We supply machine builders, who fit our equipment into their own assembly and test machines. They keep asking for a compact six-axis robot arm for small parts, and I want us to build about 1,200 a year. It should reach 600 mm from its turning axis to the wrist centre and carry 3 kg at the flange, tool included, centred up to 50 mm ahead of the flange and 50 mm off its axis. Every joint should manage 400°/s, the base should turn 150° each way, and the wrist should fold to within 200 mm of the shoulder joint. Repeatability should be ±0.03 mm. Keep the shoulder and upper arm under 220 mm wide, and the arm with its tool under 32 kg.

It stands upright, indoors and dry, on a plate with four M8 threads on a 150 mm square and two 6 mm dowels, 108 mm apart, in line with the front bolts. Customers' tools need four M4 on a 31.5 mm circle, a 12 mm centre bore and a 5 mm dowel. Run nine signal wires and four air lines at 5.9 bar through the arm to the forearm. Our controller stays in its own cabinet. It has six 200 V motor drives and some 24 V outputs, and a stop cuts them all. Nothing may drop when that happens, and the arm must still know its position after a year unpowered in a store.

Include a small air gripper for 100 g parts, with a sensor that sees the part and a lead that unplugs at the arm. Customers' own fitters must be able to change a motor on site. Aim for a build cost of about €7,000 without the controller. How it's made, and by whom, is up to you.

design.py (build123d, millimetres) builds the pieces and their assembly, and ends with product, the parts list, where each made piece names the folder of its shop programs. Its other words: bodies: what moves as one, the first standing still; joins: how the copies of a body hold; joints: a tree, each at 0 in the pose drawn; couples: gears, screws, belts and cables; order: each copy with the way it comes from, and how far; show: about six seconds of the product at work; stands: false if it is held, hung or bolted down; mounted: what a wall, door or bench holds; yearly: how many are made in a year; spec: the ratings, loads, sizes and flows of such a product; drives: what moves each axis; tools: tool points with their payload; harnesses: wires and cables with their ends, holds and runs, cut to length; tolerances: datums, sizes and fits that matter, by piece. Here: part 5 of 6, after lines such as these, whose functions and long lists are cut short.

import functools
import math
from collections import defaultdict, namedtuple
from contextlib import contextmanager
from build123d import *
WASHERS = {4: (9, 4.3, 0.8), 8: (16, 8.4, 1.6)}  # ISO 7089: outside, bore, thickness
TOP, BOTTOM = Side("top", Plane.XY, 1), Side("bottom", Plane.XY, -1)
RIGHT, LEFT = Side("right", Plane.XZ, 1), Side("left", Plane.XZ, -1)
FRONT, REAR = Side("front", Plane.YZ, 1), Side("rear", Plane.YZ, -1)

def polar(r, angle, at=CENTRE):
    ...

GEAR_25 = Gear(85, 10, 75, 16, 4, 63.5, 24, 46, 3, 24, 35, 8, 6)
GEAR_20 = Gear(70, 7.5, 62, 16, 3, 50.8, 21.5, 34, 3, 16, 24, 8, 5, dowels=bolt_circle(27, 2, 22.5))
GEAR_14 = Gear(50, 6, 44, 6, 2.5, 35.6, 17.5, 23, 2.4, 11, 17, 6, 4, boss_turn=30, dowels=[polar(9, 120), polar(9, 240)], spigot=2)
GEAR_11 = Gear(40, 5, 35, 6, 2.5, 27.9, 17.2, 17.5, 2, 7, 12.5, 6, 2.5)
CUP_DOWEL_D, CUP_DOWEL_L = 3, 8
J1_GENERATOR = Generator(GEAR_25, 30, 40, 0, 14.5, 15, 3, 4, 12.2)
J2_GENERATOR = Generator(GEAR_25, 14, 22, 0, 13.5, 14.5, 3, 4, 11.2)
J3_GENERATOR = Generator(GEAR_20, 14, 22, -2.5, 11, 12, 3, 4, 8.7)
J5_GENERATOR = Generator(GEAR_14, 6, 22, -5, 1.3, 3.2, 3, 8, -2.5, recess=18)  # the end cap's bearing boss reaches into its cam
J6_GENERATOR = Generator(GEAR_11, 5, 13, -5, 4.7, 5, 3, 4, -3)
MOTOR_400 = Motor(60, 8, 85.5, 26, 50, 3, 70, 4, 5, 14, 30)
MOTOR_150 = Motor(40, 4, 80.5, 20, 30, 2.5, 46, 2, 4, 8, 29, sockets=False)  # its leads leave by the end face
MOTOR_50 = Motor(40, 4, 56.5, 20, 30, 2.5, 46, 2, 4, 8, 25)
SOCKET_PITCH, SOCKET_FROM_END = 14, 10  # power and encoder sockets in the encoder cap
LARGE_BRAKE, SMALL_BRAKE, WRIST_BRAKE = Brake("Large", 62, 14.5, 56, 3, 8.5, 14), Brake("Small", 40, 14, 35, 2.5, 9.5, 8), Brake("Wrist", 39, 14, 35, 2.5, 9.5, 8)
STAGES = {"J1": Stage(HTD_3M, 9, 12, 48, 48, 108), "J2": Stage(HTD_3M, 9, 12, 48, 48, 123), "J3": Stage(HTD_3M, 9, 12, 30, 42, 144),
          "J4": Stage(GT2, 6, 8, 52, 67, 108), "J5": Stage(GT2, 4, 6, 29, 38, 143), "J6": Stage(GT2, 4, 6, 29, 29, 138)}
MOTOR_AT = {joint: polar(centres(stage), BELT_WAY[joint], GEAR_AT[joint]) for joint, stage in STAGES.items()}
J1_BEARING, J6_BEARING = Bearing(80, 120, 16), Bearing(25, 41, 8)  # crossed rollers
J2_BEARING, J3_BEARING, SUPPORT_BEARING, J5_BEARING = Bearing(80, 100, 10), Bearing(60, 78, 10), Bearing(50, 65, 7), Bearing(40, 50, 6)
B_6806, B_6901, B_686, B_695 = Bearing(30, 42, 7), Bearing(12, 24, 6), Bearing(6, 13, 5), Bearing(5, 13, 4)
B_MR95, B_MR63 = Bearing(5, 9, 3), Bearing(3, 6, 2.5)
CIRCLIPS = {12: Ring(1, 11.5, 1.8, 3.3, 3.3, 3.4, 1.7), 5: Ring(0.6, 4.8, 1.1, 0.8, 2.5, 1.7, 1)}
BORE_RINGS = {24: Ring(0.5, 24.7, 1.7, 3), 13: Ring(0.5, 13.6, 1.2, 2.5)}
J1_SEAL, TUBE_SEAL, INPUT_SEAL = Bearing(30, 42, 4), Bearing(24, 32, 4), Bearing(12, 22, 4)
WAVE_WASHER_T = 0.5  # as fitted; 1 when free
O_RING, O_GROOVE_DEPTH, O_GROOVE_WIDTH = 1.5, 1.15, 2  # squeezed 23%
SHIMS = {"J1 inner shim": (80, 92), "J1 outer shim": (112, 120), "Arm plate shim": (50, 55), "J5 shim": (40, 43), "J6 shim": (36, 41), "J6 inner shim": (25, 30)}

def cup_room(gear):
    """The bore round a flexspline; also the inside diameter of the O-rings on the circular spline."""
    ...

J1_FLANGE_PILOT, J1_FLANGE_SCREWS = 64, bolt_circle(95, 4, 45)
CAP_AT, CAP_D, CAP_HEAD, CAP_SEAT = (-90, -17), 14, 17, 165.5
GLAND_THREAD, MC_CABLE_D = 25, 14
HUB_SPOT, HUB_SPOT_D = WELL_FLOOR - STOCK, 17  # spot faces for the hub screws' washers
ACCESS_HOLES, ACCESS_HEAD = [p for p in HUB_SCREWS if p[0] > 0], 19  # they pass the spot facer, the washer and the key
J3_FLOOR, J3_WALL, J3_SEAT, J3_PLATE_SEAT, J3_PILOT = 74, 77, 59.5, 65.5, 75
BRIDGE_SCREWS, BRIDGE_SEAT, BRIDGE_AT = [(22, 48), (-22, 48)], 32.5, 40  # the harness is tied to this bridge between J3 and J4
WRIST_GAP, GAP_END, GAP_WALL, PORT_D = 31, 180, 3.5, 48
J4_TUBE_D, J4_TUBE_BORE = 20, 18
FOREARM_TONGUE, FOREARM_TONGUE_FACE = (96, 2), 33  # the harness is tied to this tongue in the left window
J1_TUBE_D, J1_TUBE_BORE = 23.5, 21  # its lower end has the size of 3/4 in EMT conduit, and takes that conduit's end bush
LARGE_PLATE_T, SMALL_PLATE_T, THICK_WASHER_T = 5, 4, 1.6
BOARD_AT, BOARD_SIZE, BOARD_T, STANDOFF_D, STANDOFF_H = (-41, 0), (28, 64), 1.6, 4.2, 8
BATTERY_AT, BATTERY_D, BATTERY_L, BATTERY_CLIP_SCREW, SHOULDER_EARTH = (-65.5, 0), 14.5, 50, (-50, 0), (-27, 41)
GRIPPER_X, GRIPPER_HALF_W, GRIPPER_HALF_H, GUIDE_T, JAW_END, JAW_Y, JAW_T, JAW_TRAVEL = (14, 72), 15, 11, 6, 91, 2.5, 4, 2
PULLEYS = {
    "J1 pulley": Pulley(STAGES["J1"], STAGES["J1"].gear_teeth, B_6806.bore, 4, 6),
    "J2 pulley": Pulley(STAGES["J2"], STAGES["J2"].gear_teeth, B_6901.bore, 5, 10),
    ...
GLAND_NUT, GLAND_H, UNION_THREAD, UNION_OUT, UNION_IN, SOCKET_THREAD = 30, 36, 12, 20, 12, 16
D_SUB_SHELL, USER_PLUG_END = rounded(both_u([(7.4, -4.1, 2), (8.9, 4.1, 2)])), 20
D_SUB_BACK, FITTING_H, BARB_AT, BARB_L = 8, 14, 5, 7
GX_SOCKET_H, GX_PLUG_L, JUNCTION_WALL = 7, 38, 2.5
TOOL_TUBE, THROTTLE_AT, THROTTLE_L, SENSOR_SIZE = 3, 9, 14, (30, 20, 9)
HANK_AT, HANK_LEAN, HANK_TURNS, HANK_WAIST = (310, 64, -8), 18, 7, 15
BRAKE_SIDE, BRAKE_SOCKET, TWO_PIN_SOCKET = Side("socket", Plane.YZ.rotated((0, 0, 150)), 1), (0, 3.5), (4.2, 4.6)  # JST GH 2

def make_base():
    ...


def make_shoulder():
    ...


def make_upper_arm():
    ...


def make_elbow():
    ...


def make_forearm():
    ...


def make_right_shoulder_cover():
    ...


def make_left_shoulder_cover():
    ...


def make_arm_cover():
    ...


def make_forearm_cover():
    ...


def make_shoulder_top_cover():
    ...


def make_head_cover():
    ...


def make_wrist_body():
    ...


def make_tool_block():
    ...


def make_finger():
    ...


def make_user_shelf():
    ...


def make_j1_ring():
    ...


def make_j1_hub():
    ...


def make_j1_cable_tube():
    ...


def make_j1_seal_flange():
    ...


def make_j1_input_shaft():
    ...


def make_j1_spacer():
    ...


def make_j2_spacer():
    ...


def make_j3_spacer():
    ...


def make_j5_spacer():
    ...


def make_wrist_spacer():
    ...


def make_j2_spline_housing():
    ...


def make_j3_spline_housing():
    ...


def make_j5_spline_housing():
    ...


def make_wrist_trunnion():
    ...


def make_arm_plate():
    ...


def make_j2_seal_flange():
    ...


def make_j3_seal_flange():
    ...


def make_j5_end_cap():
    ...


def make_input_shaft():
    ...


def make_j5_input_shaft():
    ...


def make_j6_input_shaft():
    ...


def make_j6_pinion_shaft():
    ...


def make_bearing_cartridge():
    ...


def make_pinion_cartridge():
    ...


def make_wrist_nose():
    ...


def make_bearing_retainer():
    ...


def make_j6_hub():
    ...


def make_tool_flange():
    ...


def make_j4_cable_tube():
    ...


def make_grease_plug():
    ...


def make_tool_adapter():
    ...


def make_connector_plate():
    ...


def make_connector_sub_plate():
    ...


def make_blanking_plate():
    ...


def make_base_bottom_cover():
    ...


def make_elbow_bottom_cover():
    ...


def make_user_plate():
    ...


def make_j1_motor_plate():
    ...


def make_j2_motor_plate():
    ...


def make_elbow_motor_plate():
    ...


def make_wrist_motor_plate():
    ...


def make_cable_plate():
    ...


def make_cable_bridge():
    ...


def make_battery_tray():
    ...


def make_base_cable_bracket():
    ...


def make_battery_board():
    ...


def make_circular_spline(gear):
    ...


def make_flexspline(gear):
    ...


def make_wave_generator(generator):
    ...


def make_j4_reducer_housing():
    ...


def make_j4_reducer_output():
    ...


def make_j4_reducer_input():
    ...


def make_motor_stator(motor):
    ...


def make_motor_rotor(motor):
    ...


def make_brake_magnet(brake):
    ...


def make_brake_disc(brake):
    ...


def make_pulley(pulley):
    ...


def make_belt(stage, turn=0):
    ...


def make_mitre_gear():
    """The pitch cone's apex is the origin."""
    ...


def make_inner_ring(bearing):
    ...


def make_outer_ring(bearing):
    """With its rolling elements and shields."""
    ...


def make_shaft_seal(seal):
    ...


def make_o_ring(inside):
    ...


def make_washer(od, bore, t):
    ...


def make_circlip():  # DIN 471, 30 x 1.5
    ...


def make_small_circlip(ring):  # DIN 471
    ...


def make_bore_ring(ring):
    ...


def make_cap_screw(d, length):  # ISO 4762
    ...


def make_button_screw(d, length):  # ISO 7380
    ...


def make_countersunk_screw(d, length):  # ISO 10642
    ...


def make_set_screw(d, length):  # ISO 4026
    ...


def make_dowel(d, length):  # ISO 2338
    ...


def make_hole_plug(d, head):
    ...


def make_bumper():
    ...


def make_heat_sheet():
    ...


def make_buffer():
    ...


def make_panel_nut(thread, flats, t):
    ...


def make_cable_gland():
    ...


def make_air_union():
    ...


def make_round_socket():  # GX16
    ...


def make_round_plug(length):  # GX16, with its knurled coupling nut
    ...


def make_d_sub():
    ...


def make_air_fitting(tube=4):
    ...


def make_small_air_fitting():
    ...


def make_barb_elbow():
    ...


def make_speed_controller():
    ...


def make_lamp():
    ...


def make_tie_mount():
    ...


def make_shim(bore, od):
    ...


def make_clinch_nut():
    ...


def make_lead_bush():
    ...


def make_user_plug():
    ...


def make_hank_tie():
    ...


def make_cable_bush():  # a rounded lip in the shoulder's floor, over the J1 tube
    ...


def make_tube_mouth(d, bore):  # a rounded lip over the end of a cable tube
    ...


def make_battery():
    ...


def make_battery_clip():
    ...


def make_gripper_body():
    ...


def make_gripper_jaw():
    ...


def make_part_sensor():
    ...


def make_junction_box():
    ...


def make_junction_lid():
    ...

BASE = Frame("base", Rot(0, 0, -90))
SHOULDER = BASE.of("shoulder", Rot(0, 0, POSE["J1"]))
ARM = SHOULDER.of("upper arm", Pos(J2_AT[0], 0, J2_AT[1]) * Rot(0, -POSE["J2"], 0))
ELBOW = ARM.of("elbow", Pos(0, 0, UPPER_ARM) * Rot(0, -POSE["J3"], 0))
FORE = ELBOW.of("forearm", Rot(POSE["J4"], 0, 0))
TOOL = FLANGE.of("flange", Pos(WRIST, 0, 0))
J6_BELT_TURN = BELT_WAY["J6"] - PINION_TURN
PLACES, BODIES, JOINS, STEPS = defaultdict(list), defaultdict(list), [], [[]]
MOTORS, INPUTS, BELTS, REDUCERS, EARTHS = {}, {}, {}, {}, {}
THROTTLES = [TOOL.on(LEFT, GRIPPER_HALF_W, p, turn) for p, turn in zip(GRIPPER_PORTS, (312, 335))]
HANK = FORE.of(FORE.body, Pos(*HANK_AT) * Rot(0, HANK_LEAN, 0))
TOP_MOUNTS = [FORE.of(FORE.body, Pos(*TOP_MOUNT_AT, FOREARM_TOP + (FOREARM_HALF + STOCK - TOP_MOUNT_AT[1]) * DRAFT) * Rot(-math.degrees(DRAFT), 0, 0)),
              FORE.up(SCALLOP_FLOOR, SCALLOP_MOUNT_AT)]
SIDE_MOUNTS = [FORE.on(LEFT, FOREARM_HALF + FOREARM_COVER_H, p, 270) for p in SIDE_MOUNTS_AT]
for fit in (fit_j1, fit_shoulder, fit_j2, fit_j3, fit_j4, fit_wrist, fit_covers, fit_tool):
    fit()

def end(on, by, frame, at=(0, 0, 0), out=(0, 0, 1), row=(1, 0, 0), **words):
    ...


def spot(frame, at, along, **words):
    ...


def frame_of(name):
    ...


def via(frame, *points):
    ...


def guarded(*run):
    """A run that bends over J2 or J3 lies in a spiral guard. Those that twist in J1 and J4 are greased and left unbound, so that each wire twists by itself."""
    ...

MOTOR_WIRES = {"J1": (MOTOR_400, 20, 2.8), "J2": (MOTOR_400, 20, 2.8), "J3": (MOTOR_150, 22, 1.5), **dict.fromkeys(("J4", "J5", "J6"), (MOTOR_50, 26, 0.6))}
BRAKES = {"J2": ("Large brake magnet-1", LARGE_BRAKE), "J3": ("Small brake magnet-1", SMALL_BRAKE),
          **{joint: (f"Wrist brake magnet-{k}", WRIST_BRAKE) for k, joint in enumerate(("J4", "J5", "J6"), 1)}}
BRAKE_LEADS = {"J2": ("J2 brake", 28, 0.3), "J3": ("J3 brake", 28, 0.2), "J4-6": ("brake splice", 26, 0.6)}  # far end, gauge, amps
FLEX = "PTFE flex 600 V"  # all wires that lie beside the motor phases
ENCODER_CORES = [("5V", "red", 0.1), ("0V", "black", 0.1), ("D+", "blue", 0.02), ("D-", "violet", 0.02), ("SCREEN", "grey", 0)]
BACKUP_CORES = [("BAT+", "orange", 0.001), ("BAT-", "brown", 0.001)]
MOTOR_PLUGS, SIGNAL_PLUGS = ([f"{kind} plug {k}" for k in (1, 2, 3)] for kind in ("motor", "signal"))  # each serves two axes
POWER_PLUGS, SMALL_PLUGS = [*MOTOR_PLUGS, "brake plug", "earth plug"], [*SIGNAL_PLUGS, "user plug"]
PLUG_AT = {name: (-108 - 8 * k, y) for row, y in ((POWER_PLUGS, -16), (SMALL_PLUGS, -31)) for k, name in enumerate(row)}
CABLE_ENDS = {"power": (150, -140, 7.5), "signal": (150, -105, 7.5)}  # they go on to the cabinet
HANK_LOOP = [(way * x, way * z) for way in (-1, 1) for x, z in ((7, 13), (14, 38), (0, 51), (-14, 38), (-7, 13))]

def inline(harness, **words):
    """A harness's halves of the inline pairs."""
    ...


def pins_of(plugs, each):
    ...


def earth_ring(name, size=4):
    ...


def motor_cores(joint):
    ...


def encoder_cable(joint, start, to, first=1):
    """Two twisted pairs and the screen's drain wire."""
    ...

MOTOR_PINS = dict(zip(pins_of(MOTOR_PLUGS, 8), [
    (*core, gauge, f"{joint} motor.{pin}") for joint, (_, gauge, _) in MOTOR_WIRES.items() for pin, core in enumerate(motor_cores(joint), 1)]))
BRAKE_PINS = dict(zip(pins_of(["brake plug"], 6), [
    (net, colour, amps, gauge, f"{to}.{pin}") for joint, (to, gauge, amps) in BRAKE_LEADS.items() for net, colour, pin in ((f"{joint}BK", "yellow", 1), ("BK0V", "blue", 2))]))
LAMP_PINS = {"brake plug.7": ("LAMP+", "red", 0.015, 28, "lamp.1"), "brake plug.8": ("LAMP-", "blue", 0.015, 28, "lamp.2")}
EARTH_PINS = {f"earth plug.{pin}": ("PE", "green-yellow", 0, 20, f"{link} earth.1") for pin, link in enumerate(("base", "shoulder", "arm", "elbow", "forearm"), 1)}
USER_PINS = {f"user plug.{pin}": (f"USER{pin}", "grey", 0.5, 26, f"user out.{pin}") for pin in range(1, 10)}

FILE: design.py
def arm_harness():
    ends = inline("Arm")
    wires = [[net, pin, to, f"AWG{gauge} {FLEX} {colour}", amps] for pin, (net, colour, amps, gauge, to) in (MOTOR_PINS | BRAKE_PINS | LAMP_PINS | EARTH_PINS | USER_PINS).items()]
    cables = [{"kind": "blue PU hose", "d": 4, "from": f"air in {k}", "to": f"air out {k}"} for k in range(1, 5)]
    for k, (joint, (motor, *_)) in enumerate(MOTOR_WIRES.items()):
        case = MOTORS[joint].stator
        for kind, plug, way in (("motor", "Micro-Fit 2x2", 1), ("encoder", "JST GH 7", -1)) if motor.sockets else ():
            socket = frame_of(case).on(FRONT, motor.square / 2, (way * SOCKET_PITCH / 2, SOCKET_FROM_END - motor.length))
            ends[f"{joint} {kind}"] = end(case, plug, socket, keyed=f"sleeve marked {joint}")
        cables.append(encoder_cable(joint, SIGNAL_PLUGS[k // 2], f"{joint} encoder", len(ENCODER_CORES) * (k % 2) + 1))
        wires += [[net, f"board.{2 * k + pin}", f"{joint} encoder.{5 + pin}", f"AWG28 {FLEX} {colour}", amps] for pin, (net, colour, amps) in enumerate(BACKUP_CORES, 1)]
    for joint, (magnet, brake) in BRAKES.items():
        ends[f"{joint} brake"] = end(magnet, "JST GH 2", frame_of(magnet).on(BRAKE_SIDE, brake.od / 2, BRAKE_SOCKET), fitted_in_place=brake is not WRIST_BRAKE)
        if brake is WRIST_BRAKE:  # these three share one feed
            wires += [[net, f"brake splice.{pin}", f"{joint} brake.{pin}", f"AWG28 {FLEX} {colour}", 0.2]
                      for pin, (net, colour) in enumerate((("J4-6BK", "yellow"), ("BK0V", "blue")), 1)]
    for k in range(1, 5):
        ends[f"air in {k}"] = end(f"Air union-{k}", "fitting", frame_of(f"Air union-{k}").on(BOTTOM, UNION_IN))
        ends[f"air out {k}"] = end(f"Barb elbow-{k}", "fitting", frame_of(f"Barb elbow-{k}").on(FRONT, BARB_L, (0, BARB_AT)))
    for link in ("base", "shoulder", "arm", "elbow", "forearm"):
        ends[f"{link} earth"] = earth_ring(link)
    ends["lamp"] = end("Lamp-1", "JST GH 2", frame_of("Lamp-1").on(BOTTOM, 6))
    ends["brake splice"] = spot(ELBOW, (-24, 0, -18), (0.4, 0.9, 0), by="splice", body=ELBOW.body)
    ends["board"] = {"board": "Battery board-1", "ref": "J3"}
    holds = {
        "base fan": spot(BASE, (-62, -41.5, 43), (1, 0, 0)),
        "power fan": spot(BASE, (-96, -18, 31), (-1, 0.3, 0.1)),
        "signal fan": spot(BASE, (-86, -35, 32), (-1, 0.25, -0.15)),
        "hose fan": spot(BASE, (-110, -53, 49), (-1, 0, 0.25)),
        "base tie": spot(BASE, (-37, -42.5, 42), (1, 0, 0), tie="Base cable bracket-1"),
        "tray tie": spot(SHOULDER, (0, 43, 213.5), (0, 1, 0), tie="Battery tray-1"),
        "shoulder fan": spot(SHOULDER, (3, 70, 228), (0.3, 0.7, 0.7)),
        "J2 fan": spot(SHOULDER, (-36, 34, 250), (-0.4, -1, 0)),
        "brake tape": spot(SHOULDER, (-17.8, -24, 232), (0, -1, -0.7), by="tape", on=MOTORS["J2"].stator),
        "arm tape": spot(ARM, (14, 75.2, 120), (0, 0, -1), by="tape", on="Upper arm-1"),
        "shoulder tie": spot(SHOULDER, (40.6, 82, 276.6), (1, 0, 1), tie="Cable plate-1"),
        "arm tie": spot(ARM, (0, 86.6, 135), (0, 0, 1), tie="Cable plate-2"),
        "elbow tie": spot(ELBOW, (-42, 0, BRIDGE_AT), (0, -1, 0), tie="Cable bridge-1"),
        "J4 fan": spot(ELBOW, (-32, -21, 8), (-0.1, 0, -1)),
        "forearm tie": spot(FORE, (FOREARM_TONGUE[0], FOREARM_TONGUE_FACE - 6, 4), (0, 0, 1), tie="Forearm-1"),
    }
    runs = [
        ["base fan", 50, "power fan"], *[["power fan", length, plug] for plug, length in zip(POWER_PLUGS, (25, 31, 39, 47, 55))],
        ["base fan", 29, "signal fan"], *[["signal fan", length, plug] for plug, length in zip(SMALL_PLUGS, (33, 40, 48, 55))],
        ["base fan", 160, *via(BASE, (-95, -44, 45), (-112, -44, 62), (-96, -48, 79), (-79, -53, 62), (-95, -54, 45)), "hose fan"],  # one loose turn
        *[["hose fan", length, f"air in {k}"] for k, length in enumerate((41, 40, 51, 68), 1)],
        ["base earth", 75, *via(BASE, (-84, -27, 82), (-84, -33, 58)), "base fan"],
        ["J1 motor", 66, *via(BASE, (-80, -34, 17), (-79, -46, 31)), "base fan"],
        ["J1 encoder", 78, *via(BASE, (-93, -34, 16), (-86, -47, 29)), "base fan"],
        ["base fan", 25.2, "base tie"],
        # A turn round each of J1, J3 and J4 keeps the twist under 500 degrees a metre
        ["base tie", 340, *via(BASE, (-4, -45, 35), (26, -31, 25), (34, -2, 25), (19, 13, 38), (4, 5, 60), (0, 0, 85), (0, 0, 185), (0, 12, 208)), "tray tie"],
        ["tray tie", 34, "shoulder fan", 68, *via(SHOULDER, (17, 83, 252)), "shoulder tie"],
        ["shoulder fan", 80, *via(SHOULDER, (2, 72, 248), (-16, 54, 252)), "J2 fan"],
        ["J2 fan", 31, "J2 motor"], ["J2 fan", 32, "J2 encoder"], ["J2 fan", 60, *via(SHOULDER, (-48, 8, 243)), "board"],
        ["J2 fan", 75, *via(SHOULDER, (-34, 4, 248)), "brake tape", 85, *via(SHOULDER, (-16, -40, 214), (-6, -50, 211), (-4, -64, 211), (2, -73, 209)), "J2 brake"],
        ["shoulder fan", 50, *via(SHOULDER, (-8, 52, 222)), "shoulder earth"],
        guarded("shoulder tie", 275, *via(SHOULDER, (72, 85, 303), (96, 70, 318)), *via(ARM, (0, 45, 2), (0, 22, 35), (0, 32, 76), (0, 62, 96)), "arm tie"),
        ["arm tie", 60, *via(ARM, (8, 86, 153), (18, 83, 140)), "arm tape", 235, *via(ARM, (10, 62, 86), (8, 36, 60), (-26, 4, 64), (-32, -45, 100), (-33.5, -62, 106.5), (-31, -72, 107)), "J3 brake"],
        ["arm tie", 80, *via(ARM, (-9, 83, 184)), "J3 motor"], ["arm tie", 115, *via(ARM, (-15, 86, 194)), "J3 encoder"],
        ["arm tie", 65, *via(ARM, (14, 86, 118)), "arm earth"],
        guarded("arm tie", 280, *via(ARM, (0, 88, 215), (0, 78, 243)), *via(ELBOW, (0, 56, 0), (-12, 39, -5), (-33, 36, 0), (-46, 34, 20), (-44, 21, 37)), "elbow tie"),
        ["elbow tie", 395, *via(ELBOW, (-50, -26, 33), (-62, -38, 8), (-70, -24, -16), (-74, 2, -18), (-72, 18, 0), (-58, 12, 14), (-40, 3, 6), (-18, 0, 0)),
         *via(FORE, (80, 0, 0), (94, -3, -3), (103, -7, -15), (103, 1, -31), (99, 18, -30), (96, 27, -14)), "forearm tie"],
        ["elbow tie", 50, *via(ELBOW, (-37, -18, 31)), "J4 fan"], ["J4 fan", 78, *via(ELBOW, (-32, -10, -23), (-40, 14, -26)), "elbow earth"],
        ["J4 fan", 83, *via(ELBOW, (-38, -26, -28), (-52, -36, -46)), "J4 motor"], ["J4 fan", 98, *via(ELBOW, (-36, -24, -24), (-50, -40, -38), (-58, -36, -53)), "J4 encoder"],
        ["J4 fan", 40, "brake splice", 80, *via(ELBOW, (-12, 28, -17), (-5, 38, -25)), "J4 brake"],  # long enough to come out with the motor
        ["elbow tie", 95, *via(ELBOW, (-40, -18, 30), (-20, -20, 30), (10, -17, 38)), "lamp"],
        *[["forearm tie", length, f"air out {k}"] for k, length in enumerate((35, 42, 75, 80), 1)],
        ["forearm tie", 42, "user out"],
        ["forearm tie", 100, *via(FORE, (104, 33, 20), (108, 46, 8), (106, 42, -22)), "J5 motor"],
        ["forearm tie", 125, *via(FORE, (88, 30, 24), (82, 44, 18), (84, 46, -4), (98, 34, -14)), "J5 encoder"],
        *[["forearm tie", 80, *via(FORE, (99, 0, 22)), f"J6 {kind}"] for kind in ("motor", "encoder")],
        ["forearm tie", 105, *via(FORE, (102, 6, 18), (108, -24, 2)), "J5 brake"], ["forearm tie", 66, *via(FORE, (101, 20, 20), (108, 27, 4)), "J6 brake"],
        ["forearm tie", 80, *via(FORE, (94, 4, 19), (91, -22, 4)), "forearm earth"],
    ]
    return {"name": "Arm", "after": "Lamp-1", "ends": ends, "holds": holds, "runs": runs, "wires": wires, "cables": cables}


def cabinet_cable(name, gland, kind, area, insulation, cores, floor_run):
    """A cable from the cabinet through its gland; the (net, colour, amps, end) cores go on from where its jacket ends, and its screen to an earth screw.

    The crimped contacts go into their housings once the cable is through the gland.
    """
    frame, drained = frame_of(gland), [*cores, ("SCREEN", "grey", 0, "screen.1")]
    return {"name": f"{name.title()} cable", "after": "@sub plate",
            "ends": {"cabinet": {"by": "open", "at": BASE.point(*CABLE_ENDS[name]), "out": BASE.way(-0.95, 0, 0.3)},
                     "jacket": spot(frame, (0, 0, -12), (0, 0, -1), by="strip"), "screen": earth_ring(f"{name} screen", 3)},
            "holds": {"gland": spot(frame, (0, 0, 13), (0, 0, -1), by=gland)},
            "runs": [["cabinet", *floor_run, "gland", 25, "jacket"]],
            "wires": [[net, f"jacket.{pin}", to, f"{area} mm2 {insulation} {colour}", amps] for pin, (net, colour, amps, to) in enumerate(drained, 1)],
            "cables": [{"kind": f"{len(drained)}x{area} {kind}", "d": MC_CABLE_D, "from": "cabinet", "to": "jacket",
                        "cores": [[net, str(pin), str(pin), colour, amps] for pin, (net, colour, amps, _) in enumerate(drained, 1)]}]}


def power_cable():
    cores = [*[(*core[:3], pin) for pin, core in (MOTOR_PINS | LAMP_PINS | EARTH_PINS).items()],
             *[(f"{joint}BK+", "yellow", amps, f"release.{2 * k + 1}") for k, (joint, (*_, amps)) in enumerate(BRAKE_LEADS.items())],
             ("BK0V", "blue", 1.1, "splice.1"), ("PE", "green-yellow", 0, "earth.1")]
    cable = cabinet_cable("power", "Cable gland-1", "screened cable", 0.5, FLEX, cores, [720, *via(BASE, (30, -160, 20), (-190, -170, 45), (-305, -70, 52), (-225, 32, 56))])
    cable["ends"] |= {**inline("Power cable", fitted_in_place=True), "earth": earth_ring("plate", 3),
                      "splice": spot(BASE, (-134, -16, 14), (0, -1, -0.3), by="splice"),
                      "release": end("Round socket-1", "solder", frame_of("Round socket-1").on(BOTTOM, 8), pitch=1.8)}
    cable["holds"]["fan"] = spot(BASE, (-134, 14, 64), (0, -1, 0.4))
    cable["wires"] += [[net, "splice.1" if net == "BK0V" else f"release.{k}", pin, f"AWG24 {FLEX} {colour}", amps]
                       for k, (pin, (net, colour, amps, *_)) in enumerate(BRAKE_PINS.items(), 2)] + [["BK0V", "splice.1", "release.7", f"AWG24 {FLEX} blue", 1.1]]
    cable["runs"] += [["jacket", 32, "fan"], ["fan", 36, "earth"], ["fan", 47, "screen"], ["fan", 72, *via(BASE, (-126, -2, 40)), "splice", 35, "release"],
                      *[["fan", length, *via(BASE, (PLUG_AT[plug][0] - 2, -8, 77)), plug] for plug, length in zip(POWER_PLUGS, (60, 53, 49, 47, 47))]]
    return cable


def signal_cable():
    nets = [(f"{joint}_{net}", colour, amps) for joint in MOTOR_WIRES for net, colour, amps in ENCODER_CORES]
    cable = cabinet_cable("signal", "Cable gland-2", "screened twisted pair cable", 0.25, "PTFE", [(*core, pin) for core, pin in zip(nets, pins_of(SIGNAL_PLUGS, 10))],
                          [705, *via(BASE, (20, -125, 10), (-170, -195, 20), (-292, -110, 32), (-225, -8, 54))])
    cable["ends"] |= inline("Signal cable", fitted_in_place=True)
    cable["runs"] += [["jacket", 48, "screen"], *[{"via": ["jacket", length, *via(BASE, (-144, -3, 70), (-148, -20, 84), (PLUG_AT[plug][0] - 5, -31, 75)), plug], "cover": "twisted"}
                                                  for plug, length in zip(SIGNAL_PLUGS, (100, 92, 85))]]
    return cable


def user_leads(name, socket, after, *run):  # a pigtail on each user socket
    (plug, half), = inline(name).items()
    return {"name": name, "after": after, "runs": [["socket", *run, plug]],
            "ends": {"socket": end(socket, "solder", frame_of(socket).on(BOTTOM, D_SUB_BACK), pitch=1.385), plug: half},
            "wires": [[net, f"socket.{pin}", f"{plug}.{pin}", f"AWG{gauge} {FLEX} {colour}", amps] for pin, (net, colour, amps, gauge, _) in enumerate(USER_PINS.values(), 1)]}


def j3_leads():
    """The motor's own leads come out of the arm's left window, and are plugged under the left cover."""
    case, (_, gauge, _) = MOTORS["J3"].stator, MOTOR_WIRES["J3"]
    back = ARM.on(LEFT, MOTOR_150.length - J3_PLATE_SEAT, polar(13, 135, MOTOR_AT["J3"]))
    return {"name": "J3 leads", "after": "@J3 motor unit",
            "ends": {"motor": end(case, "lead", back, pitch=0.5), **inline("J3 leads")},
            "holds": {"tape": spot(ARM, (-17, 76.5, 120), (-0.3, 0, 1), by="tape", on="Upper arm-1")},
            "runs": [["motor", 80, *via(ARM, (-12, 62, 98)), "tape"], ["tape", 34, "J3 motor"], ["tape", 38, "J3 encoder"]],
            "wires": [*[[net, f"motor.{7 + pin}", f"J3 motor.{pin}", f"AWG{gauge} {FLEX} {colour}", amps] for pin, (net, colour, amps) in enumerate(motor_cores("J3"), 1)],
                      *[[net, f"motor.{pin}", f"J3 encoder.{pin}", f"AWG28 {FLEX} {colour}", amps] for pin, (net, colour, amps) in enumerate(BACKUP_CORES, 6)]],
            "cables": [encoder_cable("J3", "motor", "J3 encoder")]}


def battery_leads():
    return {"name": "Battery", "after": "Lamp-1",
            "ends": {"cell": end("Battery-1", "lead", frame_of("Battery-1").up(BATTERY_L / 2)), "board": {"board": "Battery board-1", "ref": "J1"}},
            "runs": [["cell", 50, *via(SHOULDER, (-63, 34, 222), (-55, 24, 233)), "board"]],
            "wires": [["CELL", "cell.1", "board.1", "AWG26 red", 0.001], ["BAT-", "cell.2", "board.2", "AWG26 black", 0.001]]}


def box_plug(k):
    return end(f"Round socket-{k + 1}", "M12 4", frame_of(f"Round plug-{k}").up(GX_PLUG_L), drawn=f"Round plug-{k}", keyed="colour of the lead")


def switch_wires(net, first, second, size, skip=0):
    return [[name, f"{first}.{pin + skip}", f"{second}.{pin}", size, 0.03] for pin, name in enumerate((f"{net}_24V", f"{net}_0V", net), 1)]


def tool_lines():
    """Two air tubes from the user plate, the jaw switch's orange lead, and a black cable to the sensor's white lead, whose spare length hangs in a hank."""
    turns = [p for k in range(HANK_TURNS) for p in via(HANK.up(0, turn=180 * k / HANK_TURNS), *[(x, 0, z) for x, z in HANK_LOOP])]
    ends = {"black plug": box_plug(1), "orange plug": box_plug(2), "splice": spot(FORE, (284, 52, 26), (0.8, 0.25, -0.7), by="splice", body=FORE.body),
            "sensor": end("Part sensor-1", "lead", TOOL.on(LEFT, SENSOR_SIZE[1] / 2, (52, -16))),
            "user plug": end("User socket-1", "D-sub 9", frame_of("User plug-1").up(USER_PLUG_END), drawn="User plug-1"),
            "switch": end("Gripper body-1", "lead", TOOL.on(LEFT, GRIPPER_HALF_W, (20, 2)))}
    holds = {"cable tie": spot(TOP_MOUNTS[0], (0, 0, 6.5), (1, 0, 0), tie="Tie mount-1"),
             "top tie": spot(TOP_MOUNTS[1], (0, 0, 7), (1, 0.5, 0), tie="Tie mount-2"),
             "hank tie": spot(SIDE_MOUNTS[0], (0, 0, 5.5), (0, -1, 0), tie="Tie mount-3"),
             "wrist tie": spot(SIDE_MOUNTS[1], (-5, 0, 9), (0.65, 0.45, 0.6), tie="Tie mount-4"),
             "tool tie": spot(TOOL, (76, 17.5, -19), (1, 0, -0.9), tie="Tie mount-5")}
    for k, port in enumerate(THROTTLES, 1):
        ends[f"plate {k}"] = end(f"Small air fitting-{k}", "fitting", frame_of(f"Small air fitting-{k}").up(FITTING_H))
        ends[f"port {k}"] = end(f"Speed controller-{k}", "fitting", port.on(FRONT, THROTTLE_L, (0, THROTTLE_AT)))
    runs = [["black plug", 345, *via(FORE, (120, 44, 76), (180, 36, 72), (196, 20, 66), (150, 10, 76), (104, 12, 80), (96, 26, 68), (135, 30, 56)), "cable tie"],
            ["cable tie", 132, *via(FORE, (205, 38, 54), (245, 43, 48)), "splice"],
            {"via": ["splice", 1640, *turns, *via(FORE, (296, 60, -2), (282, 54, -8)), "hank tie"], "cover": "white sleeve", "dressed": True},
            {"via": ["hank tie", 80, *via(FORE, (246, 53, -2), (238, 52, 22)), "wrist tie"], "cover": "white sleeve"},
            {"via": ["orange plug", 360, *via(FORE, (120, 20, 92), (170, 6, 82), (186, -8, 66), (150, -18, 72), (102, -10, 80), (98, 6, 68), (135, 8, 58)), "top tie"],
             "cover": "orange sleeve"},
            ["plate 1", 66, "top tie"], ["plate 2", 63, "top tie"], {"via": ["user plug", 60, "top tie"], "cover": "sleeve"},
            ["top tie", 126, *via(FORE, (192, 36, 50), (228, 42, 42)), "wrist tie"],
            ["wrist tie", 355, *via(FORE, (282, 100, -70), (305, 66, -160)), "tool tie"],
            ["tool tie", 24, "port 1"], ["tool tie", 34, "port 2"],
            {"via": ["tool tie", 28, "sensor"], "cover": "white sleeve"}, {"via": ["tool tie", 75, "switch"], "cover": "orange sleeve"}]
    sensor_wires = switch_wires("PART", "splice", "sensor", "AWG26 flex white")
    cores = [[wire[0], str(pin), str(pin), colour, wire[-1]] for pin, (wire, colour) in enumerate(zip(sensor_wires, ("brown", "blue", "black")), 1)]
    return {"name": "Tool", "after": "Tie mount-5", "ends": ends, "holds": holds, "runs": runs,
            "wires": sensor_wires + switch_wires("PART", "user plug", "orange plug", "AWG28 flex orange") + switch_wires("SHUT", "user plug", "switch", "AWG28 flex orange", 3),
            "cables": [{"kind": "3x0.25 black robot cable", "d": 5, "from": "black plug", "to": "splice", "cores": cores},
                       *[{"kind": "clear PU hose", "d": TOOL_TUBE, "from": f"plate {k}", "to": f"port {k}"} for k in (1, 2)]]}


def box_wires():
    ends = {name: end(f"Round socket-{k}", "solder", frame_of(f"Round socket-{k}").on(BOTTOM, 8), pitch=2.5) for k, name in ((2, "black"), (3, "orange"))}
    return {"name": "Box", "after": "@junction box", "ends": ends, "runs": [["black", 60, "orange"]], "wires": switch_wires("PART", "black", "orange", "AWG26 white")}


HARNESSES = [arm_harness(), power_cable(), signal_cable(), j3_leads(), battery_leads(), box_wires(), tool_lines(),
             user_leads("User leads", "User socket-2", "@sub plate", 90, *via(BASE, (-130, -24, 118), (-136, -32, 90))),
             user_leads("Forearm leads", "User socket-1", "@user plate", 65, *via(FORE, (77, 0, 38), (80, -9, 28), (93, -13, 30)))]


if __name__ == "__main__":
    assembly = Compound(children=[
        *[place * piece for piece in [make_base()] for place in PLACES["Base"]],  # Base
        *[place * piece for piece in [make_circular_spline(GEAR_25)] for place in PLACES["Circular spline 25"]],  # Circular spline 25
        *[place * piece for piece in [make_cap_screw(4, 20)] for place in PLACES["Cap screw M4x20"]],  # Cap screw M4x20
        *[place * piece for piece in [make_j1_seal_flange()] for place in PLACES["J1 seal flange"]],  # J1 seal flange
        *[place * piece for piece in [make_o_ring(J1_FLANGE_PILOT - 2 * O_GROOVE_DEPTH)] for place in PLACES["O-ring 61"]],  # O-ring 61
        *[place * piece for piece in [make_outer_ring(B_6806)] for place in PLACES["Bearing 6806 outer ring"]],  # Bearing 6806 outer ring
        *[place * piece for piece in [make_inner_ring(B_6806)] for place in PLACES["Bearing 6806 inner ring"]],  # Bearing 6806 inner ring
        *[place * piece for piece in [make_j1_input_shaft()] for place in PLACES["J1 input shaft"]],  # J1 input shaft
        *[place * piece for piece in [make_shaft_seal(TUBE_SEAL)] for place in PLACES["Shaft seal 24"]],  # Shaft seal 24
        *[place * piece for piece in [make_wave_generator(J1_GENERATOR)] for place in PLACES["Wave generator 25 hollow"]],  # Wave generator 25 hollow
        *[place * piece for piece in [make_set_screw(3, 4)] for place in PLACES["Set screw M3x4"]],  # Set screw M3x4
        *[place * piece for piece in [make_circlip()] for place in PLACES["Circlip"]],  # Circlip
        *[place * piece for piece in [make_small_circlip(CIRCLIPS[12])] for place in PLACES["Circlip 12"]],  # Circlip 12
        *[place * piece for piece in [make_small_circlip(CIRCLIPS[5])] for place in PLACES["Circlip 5"]],  # Circlip 5
        *[place * piece for piece in [make_bore_ring(BORE_RINGS[24])] for place in PLACES["Retaining ring 24"]],  # Retaining ring 24
        *[place * piece for piece in [make_bore_ring(BORE_RINGS[13])] for place in PLACES["Retaining ring 13"]],  # Retaining ring 13
        *[place * piece for piece in [make_shaft_seal(J1_SEAL)] for place in PLACES["Shaft seal 30"]],  # Shaft seal 30
        *[place * piece for piece in [make_pulley(PULLEYS["J1 pulley"])] for place in PLACES["J1 pulley"]],  # J1 pulley
        *[place * piece for piece in [make_set_screw(4, 6)] for place in PLACES["Set screw M4x6"]],  # Set screw M4x6
        *[place * piece for piece in [make_cap_screw(4, 16)] for place in PLACES["Cap screw M4x16"]],  # Cap screw M4x16
        *[place * piece for piece in [make_j1_hub()] for place in PLACES["J1 hub"]],  # J1 hub
        *[place * piece for piece in [make_shim(*SHIMS["J1 inner shim"])] for place in PLACES["J1 inner shim"]],  # J1 inner shim
        *[place * piece for piece in [make_outer_ring(J1_BEARING)] for place in PLACES["J1 bearing outer ring"]],  # J1 bearing outer ring
        *[place * piece for piece in [make_inner_ring(J1_BEARING)] for place in PLACES["J1 bearing inner ring"]],  # J1 bearing inner ring
        *[place * piece for piece in [make_j1_cable_tube()] for place in PLACES["J1 cable tube"]],  # J1 cable tube
        *[place * piece for piece in [make_flexspline(GEAR_25)] for place in PLACES["Flexspline 25"]],  # Flexspline 25
        *[place * piece for piece in [make_j1_spacer()] for place in PLACES["J1 spacer"]],  # J1 spacer
        *[place * piece for piece in [make_cap_screw(6, 16)] for place in PLACES["Cap screw M6x16"]],  # Cap screw M6x16
        *[place * piece for piece in [make_shim(*SHIMS["J1 outer shim"])] for place in PLACES["J1 outer shim"]],  # J1 outer shim
        *[place * piece for piece in [make_j1_ring()] for place in PLACES["J1 ring"]],  # J1 ring
        *[place * piece for piece in [make_cap_screw(6, 20)] for place in PLACES["Cap screw M6x20"]],  # Cap screw M6x20
        *[place * piece for piece in [make_cap_screw(8, 16)] for place in PLACES["Cap screw M8x16"]],  # Cap screw M8x16
        *[place * piece for piece in [make_cap_screw(8, 10)] for place in PLACES["Cap screw M8x10"]],  # Cap screw M8x10
        *[place * piece for piece in [make_j1_motor_plate()] for place in PLACES["J1 motor plate"]],  # J1 motor plate
        *[place * piece for piece in [make_motor_stator(MOTOR_400)] for place in PLACES["Motor 400 W stator"]],  # Motor 400 W stator
        *[place * piece for piece in [make_motor_rotor(MOTOR_400)] for place in PLACES["Motor 400 W rotor"]],  # Motor 400 W rotor
        *[place * piece for piece in [make_cap_screw(5, 12)] for place in PLACES["Cap screw M5x12"]],  # Cap screw M5x12
        *[place * piece for piece in [make_pulley(PULLEYS["Large motor pulley"])] for place in PLACES["Large motor pulley"]],  # Large motor pulley
        *[place * piece for piece in [make_set_screw(5, 10)] for place in PLACES["Set screw M5x10"]],  # Set screw M5x10
        *[place * piece for piece in [make_belt(STAGES["J1"])] for place in PLACES["J1 belt"]],  # J1 belt
        *[place * piece for piece in [make_washer(*WASHERS[4])] for place in PLACES["Washer M4"]],  # Washer M4
        *[place * piece for piece in [make_cap_screw(4, 12)] for place in PLACES["Cap screw M4x12"]],  # Cap screw M4x12
        *[place * piece for piece in [make_washer(12, 4.3, THICK_WASHER_T)] for place in PLACES["Thick washer"]],  # Thick washer
        *[place * piece for piece in [make_cap_screw(4, 14)] for place in PLACES["Cap screw M4x14"]],  # Cap screw M4x14
        *[place * piece for piece in [make_hole_plug(CAP_D, CAP_HEAD)] for place in PLACES["Hole plug"]],  # Hole plug

        *[place * piece for piece in [make_hole_plug(HUB_SPOT_D, ACCESS_HEAD)] for place in PLACES["Access plug"]],  # Access plug
        *[place * piece for piece in [make_heat_sheet()] for place in PLACES["Heat sheet"]],  # Heat sheet
        *[place * piece for piece in [make_base_cable_bracket()] for place in PLACES["Base cable bracket"]],  # Base cable bracket
        *[place * piece for piece in [make_clinch_nut()] for place in PLACES["Clinch nut"]],  # Clinch nut
        *[place * piece for piece in [make_cap_screw(4, 8)] for place in PLACES["Cap screw M4x8"]],  # Cap screw M4x8
        *[place * piece for piece in [make_cap_screw(4, 6)] for place in PLACES["Earth screw M4x6"]],  # Earth screw M4x6
        *[place * piece for piece in [make_dowel(5, 20)] for place in PLACES["Dowel 5x20"]],  # Dowel 5x20
        *[place * piece for piece in [make_shoulder()] for place in PLACES["Shoulder"]],  # Shoulder
        *[place * piece for piece in [make_cap_screw(10, 16)] for place in PLACES["Cap screw M10x16"]],  # Cap screw M10x16
        *[place * piece for piece in [make_buffer()] for place in PLACES["J2 buffer"]],  # J2 buffer
        *[place * piece for piece in [make_washer(*WASHERS[8])] for place in PLACES["Washer M8"]],  # Washer M8
        *[place * piece for piece in [make_cap_screw(8, 25)] for place in PLACES["Cap screw M8x25"]],  # Cap screw M8x25
        *[place * piece for piece in [make_battery_tray()] for place in PLACES["Battery tray"]],  # Battery tray
        *[place * piece for piece in [make_washer(STANDOFF_D, 3, STANDOFF_H)] for place in PLACES["Standoff"]],  # Standoff
        *[place * piece for piece in [make_battery_clip()] for place in PLACES["Battery clip"]],  # Battery clip
        *[place * piece for piece in [make_battery()] for place in PLACES["Battery"]],  # Battery
        *[place * piece for piece in [make_button_screw(4, 6)] for place in PLACES["Button screw M4x6"]],  # Button screw M4x6
        *[place * piece for piece in [make_battery_board()] for place in PLACES["Battery board"]],  # Battery board
        *[place * piece for piece in [make_button_screw(3, 6)] for place in PLACES["Button screw M3x6"]],  # Button screw M3x6
        *[place * piece for piece in [make_upper_arm()] for place in PLACES["Upper arm"]],  # Upper arm
        *[place * piece for piece in [make_outer_ring(J2_BEARING)] for place in PLACES["J2 bearing outer ring"]],  # J2 bearing outer ring
        *[place * piece for piece in [make_inner_ring(J2_BEARING)] for place in PLACES["J2 bearing inner ring"]],  # J2 bearing inner ring
        *[place * piece for piece in [make_outer_ring(SUPPORT_BEARING)] for place in PLACES["Support bearing outer ring"]],  # Support bearing outer ring
        *[place * piece for piece in [make_inner_ring(SUPPORT_BEARING)] for place in PLACES["Support bearing inner ring"]],  # Support bearing inner ring
        *[place * piece for piece in [make_bumper()] for place in PLACES["Bumper"]],  # Bumper
        *[place * piece for piece in [make_shim(*SHIMS["Arm plate shim"])] for place in PLACES["Arm plate shim"]],  # Arm plate shim
        *[place * piece for piece in [make_arm_plate()] for place in PLACES["Arm plate"]],  # Arm plate
        *[place * piece for piece in [make_j2_spline_housing()] for place in PLACES["J2 spline housing"]],  # J2 spline housing
        *[place * piece for piece in [make_j2_spacer()] for place in PLACES["J2 spacer"]],  # J2 spacer
        *[place * piece for piece in [make_hole_plug(10, 13)] for place in PLACES["Spacer plug 10"]],  # Spacer plug 10
        *[place * piece for piece in [make_washer(12.8, 10.8, WAVE_WASHER_T)] for place in PLACES["Wave washer"]],  # Wave washer
        *[place * piece for piece in [make_outer_ring(B_686)] for place in PLACES["Bearing 686 outer ring"]],  # Bearing 686 outer ring
        *[place * piece for piece in [make_inner_ring(B_686)] for place in PLACES["Bearing 686 inner ring"]],  # Bearing 686 inner ring
        *[place * piece for piece in [make_o_ring(cup_room(GEAR_25))] for place in PLACES["O-ring 66"]],  # O-ring 66
        *[place * piece for piece in [make_input_shaft()] for place in PLACES["Input shaft"]],  # Input shaft
        *[place * piece for piece in [make_wave_generator(J2_GENERATOR)] for place in PLACES["Wave generator 25"]],  # Wave generator 25
        *[place * piece for piece in [make_j2_seal_flange()] for place in PLACES["J2 seal flange"]],  # J2 seal flange
        *[place * piece for piece in [make_outer_ring(B_6901)] for place in PLACES["Bearing 6901 outer ring"]],  # Bearing 6901 outer ring
        *[place * piece for piece in [make_inner_ring(B_6901)] for place in PLACES["Bearing 6901 inner ring"]],  # Bearing 6901 inner ring
        *[place * piece for piece in [make_shaft_seal(INPUT_SEAL)] for place in PLACES["Shaft seal 12"]],  # Shaft seal 12
        *[place * piece for piece in [make_pulley(PULLEYS["J2 pulley"])] for place in PLACES["J2 pulley"]],  # J2 pulley
        *[place * piece for piece in [make_lead_bush()] for place in PLACES["Lead bush"]],  # Lead bush
        *[place * piece for piece in [make_j2_motor_plate()] for place in PLACES["J2 motor plate"]],  # J2 motor plate
        *[place * piece for piece in [make_brake_magnet(LARGE_BRAKE)] for place in PLACES["Large brake magnet"]],  # Large brake magnet
        *[place * piece for piece in [make_brake_disc(LARGE_BRAKE)] for place in PLACES["Large brake disc"]],  # Large brake disc
        *[place * piece for piece in [make_cap_screw(3, 12)] for place in PLACES["Cap screw M3x12"]],  # Cap screw M3x12
        *[place * piece for piece in [make_belt(STAGES["J2"])] for place in PLACES["J2 belt"]],  # J2 belt
        *[place * piece for piece in [make_cable_plate()] for place in PLACES["Cable plate"]],  # Cable plate
        *[place * piece for piece in [make_elbow()] for place in PLACES["Elbow"]],  # Elbow
        *[place * piece for piece in [make_outer_ring(J3_BEARING)] for place in PLACES["J3 bearing outer ring"]],  # J3 bearing outer ring
        *[place * piece for piece in [make_inner_ring(J3_BEARING)] for place in PLACES["J3 bearing inner ring"]],  # J3 bearing inner ring
        *[place * piece for piece in [make_j3_spline_housing()] for place in PLACES["J3 spline housing"]],  # J3 spline housing
        *[place * piece for piece in [make_dowel(CUP_DOWEL_D, CUP_DOWEL_L)] for place in PLACES["Dowel 3x8"]],  # Dowel 3x8
        *[place * piece for piece in [make_cap_screw(3, 10)] for place in PLACES["Cap screw M3x10"]],  # Cap screw M3x10
        *[place * piece for piece in [make_flexspline(GEAR_20)] for place in PLACES["Flexspline 20"]],  # Flexspline 20
        *[place * piece for piece in [make_j3_spacer()] for place in PLACES["J3 spacer"]],  # J3 spacer
        *[place * piece for piece in [make_cap_screw(5, 14)] for place in PLACES["Cap screw M5x14"]],  # Cap screw M5x14
        *[place * piece for piece in [make_o_ring(cup_room(GEAR_20))] for place in PLACES["O-ring 53"]],  # O-ring 53
        *[place * piece for piece in [make_circular_spline(GEAR_20)] for place in PLACES["Circular spline 20"]],  # Circular spline 20
        *[place * piece for piece in [make_wave_generator(J3_GENERATOR)] for place in PLACES["Wave generator 20"]],  # Wave generator 20
        *[place * piece for piece in [make_j3_seal_flange()] for place in PLACES["J3 seal flange"]],  # J3 seal flange
        *[place * piece for piece in [make_cap_screw(3, 20)] for place in PLACES["Cap screw M3x20"]],  # Cap screw M3x20
        *[place * piece for piece in [make_pulley(PULLEYS["J3 pulley"])] for place in PLACES["J3 pulley"]],  # J3 pulley
        *[place * piece for piece in [make_set_screw(4, 8)] for place in PLACES["Set screw M4x8"]],  # Set screw M4x8
        *[place * piece for piece in [make_elbow_motor_plate()] for place in PLACES["Elbow motor plate"]],  # Elbow motor plate
        *[place * piece for piece in [make_motor_stator(MOTOR_150)] for place in PLACES["Motor 150 W stator"]],  # Motor 150 W stator
        *[place * piece for piece in [make_motor_rotor(MOTOR_150)] for place in PLACES["Motor 150 W rotor"]],  # Motor 150 W rotor
        *[place * piece for piece in [make_cap_screw(4, 10)] for place in PLACES["Cap screw M4x10"]],  # Cap screw M4x10
        *[place * piece for piece in [make_brake_magnet(SMALL_BRAKE)] for place in PLACES["Small brake magnet"]],  # Small brake magnet
        *[place * piece for piece in [make_brake_disc(SMALL_BRAKE)] for place in PLACES["Small brake disc"]],  # Small brake disc
        *[place * piece for piece in [make_cap_screw(2.5, 12)] for place in PLACES["Cap screw M2.5x12"]],  # Cap screw M2.5x12
        *[place * piece for piece in [make_pulley(PULLEYS["J3 motor pulley"])] for place in PLACES["J3 motor pulley"]],  # J3 motor pulley
        *[place * piece for piece in [make_belt(STAGES["J3"])] for place in PLACES["J3 belt"]],  # J3 belt
        *[place * piece for piece in [make_j4_reducer_input()] for place in PLACES["J4 reducer input"]],  # J4 reducer input
        *[place * piece for piece in [make_j4_reducer_output()] for place in PLACES["J4 reducer output"]],  # J4 reducer output
        *[place * piece for piece in [make_j4_reducer_housing()] for place in PLACES["J4 reducer housing"]],  # J4 reducer housing
        *[place * piece for piece in [make_pulley(PULLEYS["J4 pulley"])] for place in PLACES["J4 pulley"]],  # J4 pulley
        *[place * piece for piece in [make_motor_stator(MOTOR_50)] for place in PLACES["Motor 50 W stator"]],  # Motor 50 W stator
        *[place * piece for piece in [make_motor_rotor(MOTOR_50)] for place in PLACES["Motor 50 W rotor"]],  # Motor 50 W rotor
        *[place * piece for piece in [make_pulley(PULLEYS["J4 motor pulley"])] for place in PLACES["J4 motor pulley"]],  # J4 motor pulley
        *[place * piece for piece in [make_set_screw(3, 8)] for place in PLACES["Set screw M3x8"]],  # Set screw M3x8
        *[place * piece for piece in [make_belt(STAGES["J4"])] for place in PLACES["J4 belt"]],  # J4 belt
        *[place * piece for piece in [make_forearm()] for place in PLACES["Forearm"]],  # Forearm
        *[place * piece for piece in [make_j4_cable_tube()] for place in PLACES["J4 cable tube"]],  # J4 cable tube
        *[place * piece for piece in [make_cable_bush()] for place in PLACES["Cable bush"]],  # Cable bush
        *[place * piece for piece in [make_tube_mouth(J4_TUBE_D, J4_TUBE_BORE)] for place in PLACES["Tube mouth"]],  # Tube mouth
        *[place * piece for piece in [make_tube_mouth(J1_TUBE_D, J1_TUBE_BORE)] for place in PLACES["J1 tube mouth"]],  # J1 tube mouth
        *[place * piece for piece in [make_cable_bridge()] for place in PLACES["Cable bridge"]],  # Cable bridge
        *[place * piece for piece in [make_button_screw(4, 8)] for place in PLACES["Button screw M4x8"]],  # Button screw M4x8
        *[place * piece for piece in [make_tie_mount()] for place in PLACES["Tie mount"]],  # Tie mount
        *[place * piece for piece in [make_hole_plug(PORT_D, PORT_D + 4)] for place in PLACES["Forearm plug"]],  # Forearm plug
        *[place * piece for piece in [make_wrist_body()] for place in PLACES["Wrist body"]],  # Wrist body
        *[place * piece for piece in [make_outer_ring(J5_BEARING)] for place in PLACES["J5 bearing outer ring"]],  # J5 bearing outer ring
        *[place * piece for piece in [make_inner_ring(J5_BEARING)] for place in PLACES["J5 bearing inner ring"]],  # J5 bearing inner ring
        *[place * piece for piece in [make_grease_plug()] for place in PLACES["Grease plug"]],  # Grease plug
        *[place * piece for piece in [make_bearing_cartridge()] for place in PLACES["Bearing cartridge"]],  # Bearing cartridge
        *[place * piece for piece in [make_outer_ring(B_MR95)] for place in PLACES["Bearing MR95 outer ring"]],  # Bearing MR95 outer ring
        *[place * piece for piece in [make_inner_ring(B_MR95)] for place in PLACES["Bearing MR95 inner ring"]],  # Bearing MR95 inner ring
        *[place * piece for piece in [make_outer_ring(B_695)] for place in PLACES["Bearing 695 outer ring"]],  # Bearing 695 outer ring
        *[place * piece for piece in [make_inner_ring(B_695)] for place in PLACES["Bearing 695 inner ring"]],  # Bearing 695 inner ring
        *[place * piece for piece in [make_j6_input_shaft()] for place in PLACES["J6 input shaft"]],  # J6 input shaft
        *[place * piece for piece in [make_mitre_gear()] for place in PLACES["Mitre gear"]],  # Mitre gear
        *[place * piece for piece in [make_set_screw(3, 3)] for place in PLACES["Set screw M3x3"]],  # Set screw M3x3
        *[place * piece for piece in [make_cap_screw(2, 6)] for place in PLACES["Cap screw M2x6"]],  # Cap screw M2x6
        *[place * piece for piece in [make_wave_generator(J6_GENERATOR)] for place in PLACES["Wave generator 11"]],  # Wave generator 11
        *[place * piece for piece in [make_wrist_nose()] for place in PLACES["Wrist nose"]],  # Wrist nose
        *[place * piece for piece in [make_circular_spline(GEAR_11)] for place in PLACES["Circular spline 11"]],  # Circular spline 11
        *[place * piece for piece in [make_cap_screw(2.5, 10)] for place in PLACES["Cap screw M2.5x10"]],  # Cap screw M2.5x10
        *[place * piece for piece in [make_shim(*SHIMS["J6 shim"])] for place in PLACES["J6 shim"]],  # J6 shim
        *[place * piece for piece in [make_shim(*SHIMS["J6 inner shim"])] for place in PLACES["J6 inner shim"]],  # J6 inner shim
        *[place * piece for piece in [make_j6_hub()] for place in PLACES["J6 hub"]],  # J6 hub
        *[place * piece for piece in [make_outer_ring(J6_BEARING)] for place in PLACES["J6 bearing outer ring"]],  # J6 bearing outer ring
        *[place * piece for piece in [make_inner_ring(J6_BEARING)] for place in PLACES["J6 bearing inner ring"]],  # J6 bearing inner ring
        *[place * piece for piece in [make_flexspline(GEAR_11)] for place in PLACES["Flexspline 11"]],  # Flexspline 11
        *[place * piece for piece in [make_wrist_spacer()] for place in PLACES["Wrist spacer"]],  # Wrist spacer
        *[place * piece for piece in [make_hole_plug(5, 6.6)] for place in PLACES["Spacer plug 5"]],  # Spacer plug 5
        *[place * piece for piece in [make_cap_screw(2.5, 8)] for place in PLACES["Cap screw M2.5x8"]],  # Cap screw M2.5x8
        *[place * piece for piece in [make_bearing_retainer()] for place in PLACES["Bearing retainer"]],  # Bearing retainer
        *[place * piece for piece in [make_cap_screw(3, 30)] for place in PLACES["Cap screw M3x30"]],  # Cap screw M3x30
        *[place * piece for piece in [make_tool_flange()] for place in PLACES["Tool flange"]],  # Tool flange
        *[place * piece for piece in [make_j5_spline_housing()] for place in PLACES["J5 spline housing"]],  # J5 spline housing
        *[place * piece for piece in [make_pinion_cartridge()] for place in PLACES["Pinion cartridge"]],  # Pinion cartridge
        *[place * piece for piece in [make_j6_pinion_shaft()] for place in PLACES["J6 pinion shaft"]],  # J6 pinion shaft
        *[place * piece for piece in [make_shim(*SHIMS["J5 shim"])] for place in PLACES["J5 shim"]],  # J5 shim
        *[place * piece for piece in [make_wrist_trunnion()] for place in PLACES["Wrist trunnion"]],  # Wrist trunnion
        *[place * piece for piece in [make_flexspline(GEAR_14)] for place in PLACES["Flexspline 14"]],  # Flexspline 14
        *[place * piece for piece in [make_j5_spacer()] for place in PLACES["J5 spacer"]],  # J5 spacer
        *[place * piece for piece in [make_washer(5.8, 4.6, WAVE_WASHER_T)] for place in PLACES["Small wave washer"]],  # Small wave washer
        *[place * piece for piece in [make_outer_ring(B_MR63)] for place in PLACES["Bearing MR63 outer ring"]],  # Bearing MR63 outer ring
        *[place * piece for piece in [make_inner_ring(B_MR63)] for place in PLACES["Bearing MR63 inner ring"]],  # Bearing MR63 inner ring
        *[place * piece for piece in [make_circular_spline(GEAR_14)] for place in PLACES["Circular spline 14"]],  # Circular spline 14
        *[place * piece for piece in [make_j5_input_shaft()] for place in PLACES["J5 input shaft"]],  # J5 input shaft
        *[place * piece for piece in [make_wave_generator(J5_GENERATOR)] for place in PLACES["Wave generator 14"]],  # Wave generator 14
        *[place * piece for piece in [make_j5_end_cap()] for place in PLACES["J5 end cap"]],  # J5 end cap
        *[place * piece for piece in [make_button_screw(2.5, 10)] for place in PLACES["Button screw M2.5x10"]],  # Button screw M2.5x10
        *[place * piece for piece in [make_user_plate()] for place in PLACES["User plate"]],  # User plate
        *[place * piece for piece in [make_small_air_fitting()] for place in PLACES["Small air fitting"]],  # Small air fitting
        *[place * piece for piece in [make_air_fitting()] for place in PLACES["Air fitting"]],  # Air fitting
        *[place * piece for piece in [make_barb_elbow()] for place in PLACES["Barb elbow"]],  # Barb elbow
        *[place * piece for piece in [make_pulley(PULLEYS["J5 pulley"])] for place in PLACES["J5 pulley"]],  # J5 pulley
        *[place * piece for piece in [make_wrist_motor_plate()] for place in PLACES["Wrist motor plate"]],  # Wrist motor plate
        *[place * piece for piece in [make_brake_magnet(WRIST_BRAKE)] for place in PLACES["Wrist brake magnet"]],  # Wrist brake magnet
        *[place * piece for piece in [make_brake_disc(WRIST_BRAKE)] for place in PLACES["Wrist brake disc"]],  # Wrist brake disc
        *[place * piece for piece in [make_pulley(PULLEYS["Wrist motor pulley"])] for place in PLACES["Wrist motor pulley"]],  # Wrist motor pulley
        *[place * piece for piece in [make_belt(STAGES["J5"])] for place in PLACES["J5 belt"]],  # J5 belt
        *[place * piece for piece in [make_pulley(PULLEYS["J6 pulley"])] for place in PLACES["J6 pulley"]],  # J6 pulley
        *[place * piece for piece in [make_belt(STAGES["J6"], J6_BELT_TURN)] for place in PLACES["J6 belt"]],  # J6 belt
        *[place * piece for piece in [make_lamp()] for place in PLACES["Lamp"]],  # Lamp
        *[place * piece for piece in [make_d_sub()] for place in PLACES["User socket"]],  # User socket
        *[place * piece for piece in [make_cap_screw(3, 6)] for place in PLACES["Cap screw M3x6"]],  # Cap screw M3x6
        *[place * piece for piece in [make_connector_plate()] for place in PLACES["Connector plate"]],  # Connector plate
        *[place * piece for piece in [make_air_union()] for place in PLACES["Air union"]],  # Air union
        *[place * piece for piece in [make_panel_nut(UNION_THREAD, 14, 4)] for place in PLACES["Union nut"]],  # Union nut
        *[place * piece for piece in [make_round_socket()] for place in PLACES["Round socket"]],  # Round socket
        *[place * piece for piece in [make_panel_nut(SOCKET_THREAD, 19, 3)] for place in PLACES["Socket nut"]],  # Socket nut
        *[place * piece for piece in [make_round_plug(18)] for place in PLACES["Shorting plug"]],  # Shorting plug
        *[place * piece for piece in [make_cap_screw(3, 5)] for place in PLACES["Cap screw M3x5"]],  # Cap screw M3x5
        *[place * piece for piece in [make_blanking_plate()] for place in PLACES["Blanking plate"]],  # Blanking plate
        *[place * piece for piece in [make_connector_sub_plate()] for place in PLACES["Connector sub plate"]],  # Connector sub plate
        *[place * piece for piece in [make_cable_gland()] for place in PLACES["Cable gland"]],  # Cable gland
        *[place * piece for piece in [make_panel_nut(GLAND_THREAD, 32, 6)] for place in PLACES["Gland nut"]],  # Gland nut
        *[place * piece for piece in [make_cap_screw(3, 4)] for place in PLACES["Earth screw M3x4"]],  # Earth screw M3x4
        *[place * piece for piece in [make_base_bottom_cover()] for place in PLACES["Base bottom cover"]],  # Base bottom cover
        *[place * piece for piece in [make_countersunk_screw(3, 8)] for place in PLACES["Countersunk screw M3x8"]],  # Countersunk screw M3x8
        *[place * piece for piece in [make_elbow_bottom_cover()] for place in PLACES["Elbow bottom cover"]],  # Elbow bottom cover
        *[place * piece for piece in [make_shoulder_top_cover()] for place in PLACES["Shoulder top cover"]],  # Shoulder top cover
        *[place * piece for piece in [make_head_cover()] for place in PLACES["Head cover"]],  # Head cover
        *[place * piece for piece in [make_right_shoulder_cover()] for place in PLACES["Right shoulder cover"]],  # Right shoulder cover
        *[place * piece for piece in [make_arm_cover()] for place in PLACES["Arm cover"]],  # Arm cover
        *[place * piece for piece in [make_forearm_cover()] for place in PLACES["Forearm cover"]],  # Forearm cover
        *[place * piece for piece in [make_left_shoulder_cover()] for place in PLACES["Left shoulder cover"]],  # Left shoulder cover
        *[place * piece for piece in [make_dowel(5, 10)] for place in PLACES["Dowel 5x10"]],  # Dowel 5x10
        *[place * piece for piece in [make_tool_adapter()] for place in PLACES["Tool adapter"]],  # Tool adapter
        *[place * piece for piece in [make_tool_block()] for place in PLACES["Tool block"]],  # Tool block
        *[place * piece for piece in [make_gripper_body()] for place in PLACES["Gripper body"]],  # Gripper body
        *[place * piece for piece in [make_gripper_jaw()] for place in PLACES["Gripper jaw"]],  # Gripper jaw
        *[place * piece for piece in [make_finger()] for place in PLACES["Finger"]],  # Finger
        *[place * piece for piece in [make_speed_controller()] for place in PLACES["Speed controller"]],  # Speed controller
        *[place * piece for piece in [make_part_sensor()] for place in PLACES["Part sensor"]],  # Part sensor
        *[place * piece for piece in [make_user_shelf()] for place in PLACES["User shelf"]],  # User shelf
        *[place * piece for piece in [make_junction_box()] for place in PLACES["Junction box"]],  # Junction box
        *[place * piece for piece in [make_cap_screw(3, 8)] for place in PLACES["Cap screw M3x8"]],  # Cap screw M3x8
        *[place * piece for piece in [make_junction_lid()] for place in PLACES["Junction lid"]],  # Junction lid
        *[place * piece for piece in [make_round_plug(GX_PLUG_L)] for place in PLACES["Round plug"]],  # Round plug
        *[place * piece for piece in [make_user_plug()] for place in PLACES["User plug"]],  # User plug
        *[place * piece for piece in [make_hank_tie()] for place in PLACES["Hank tie"]],  # Hank tie
    ])
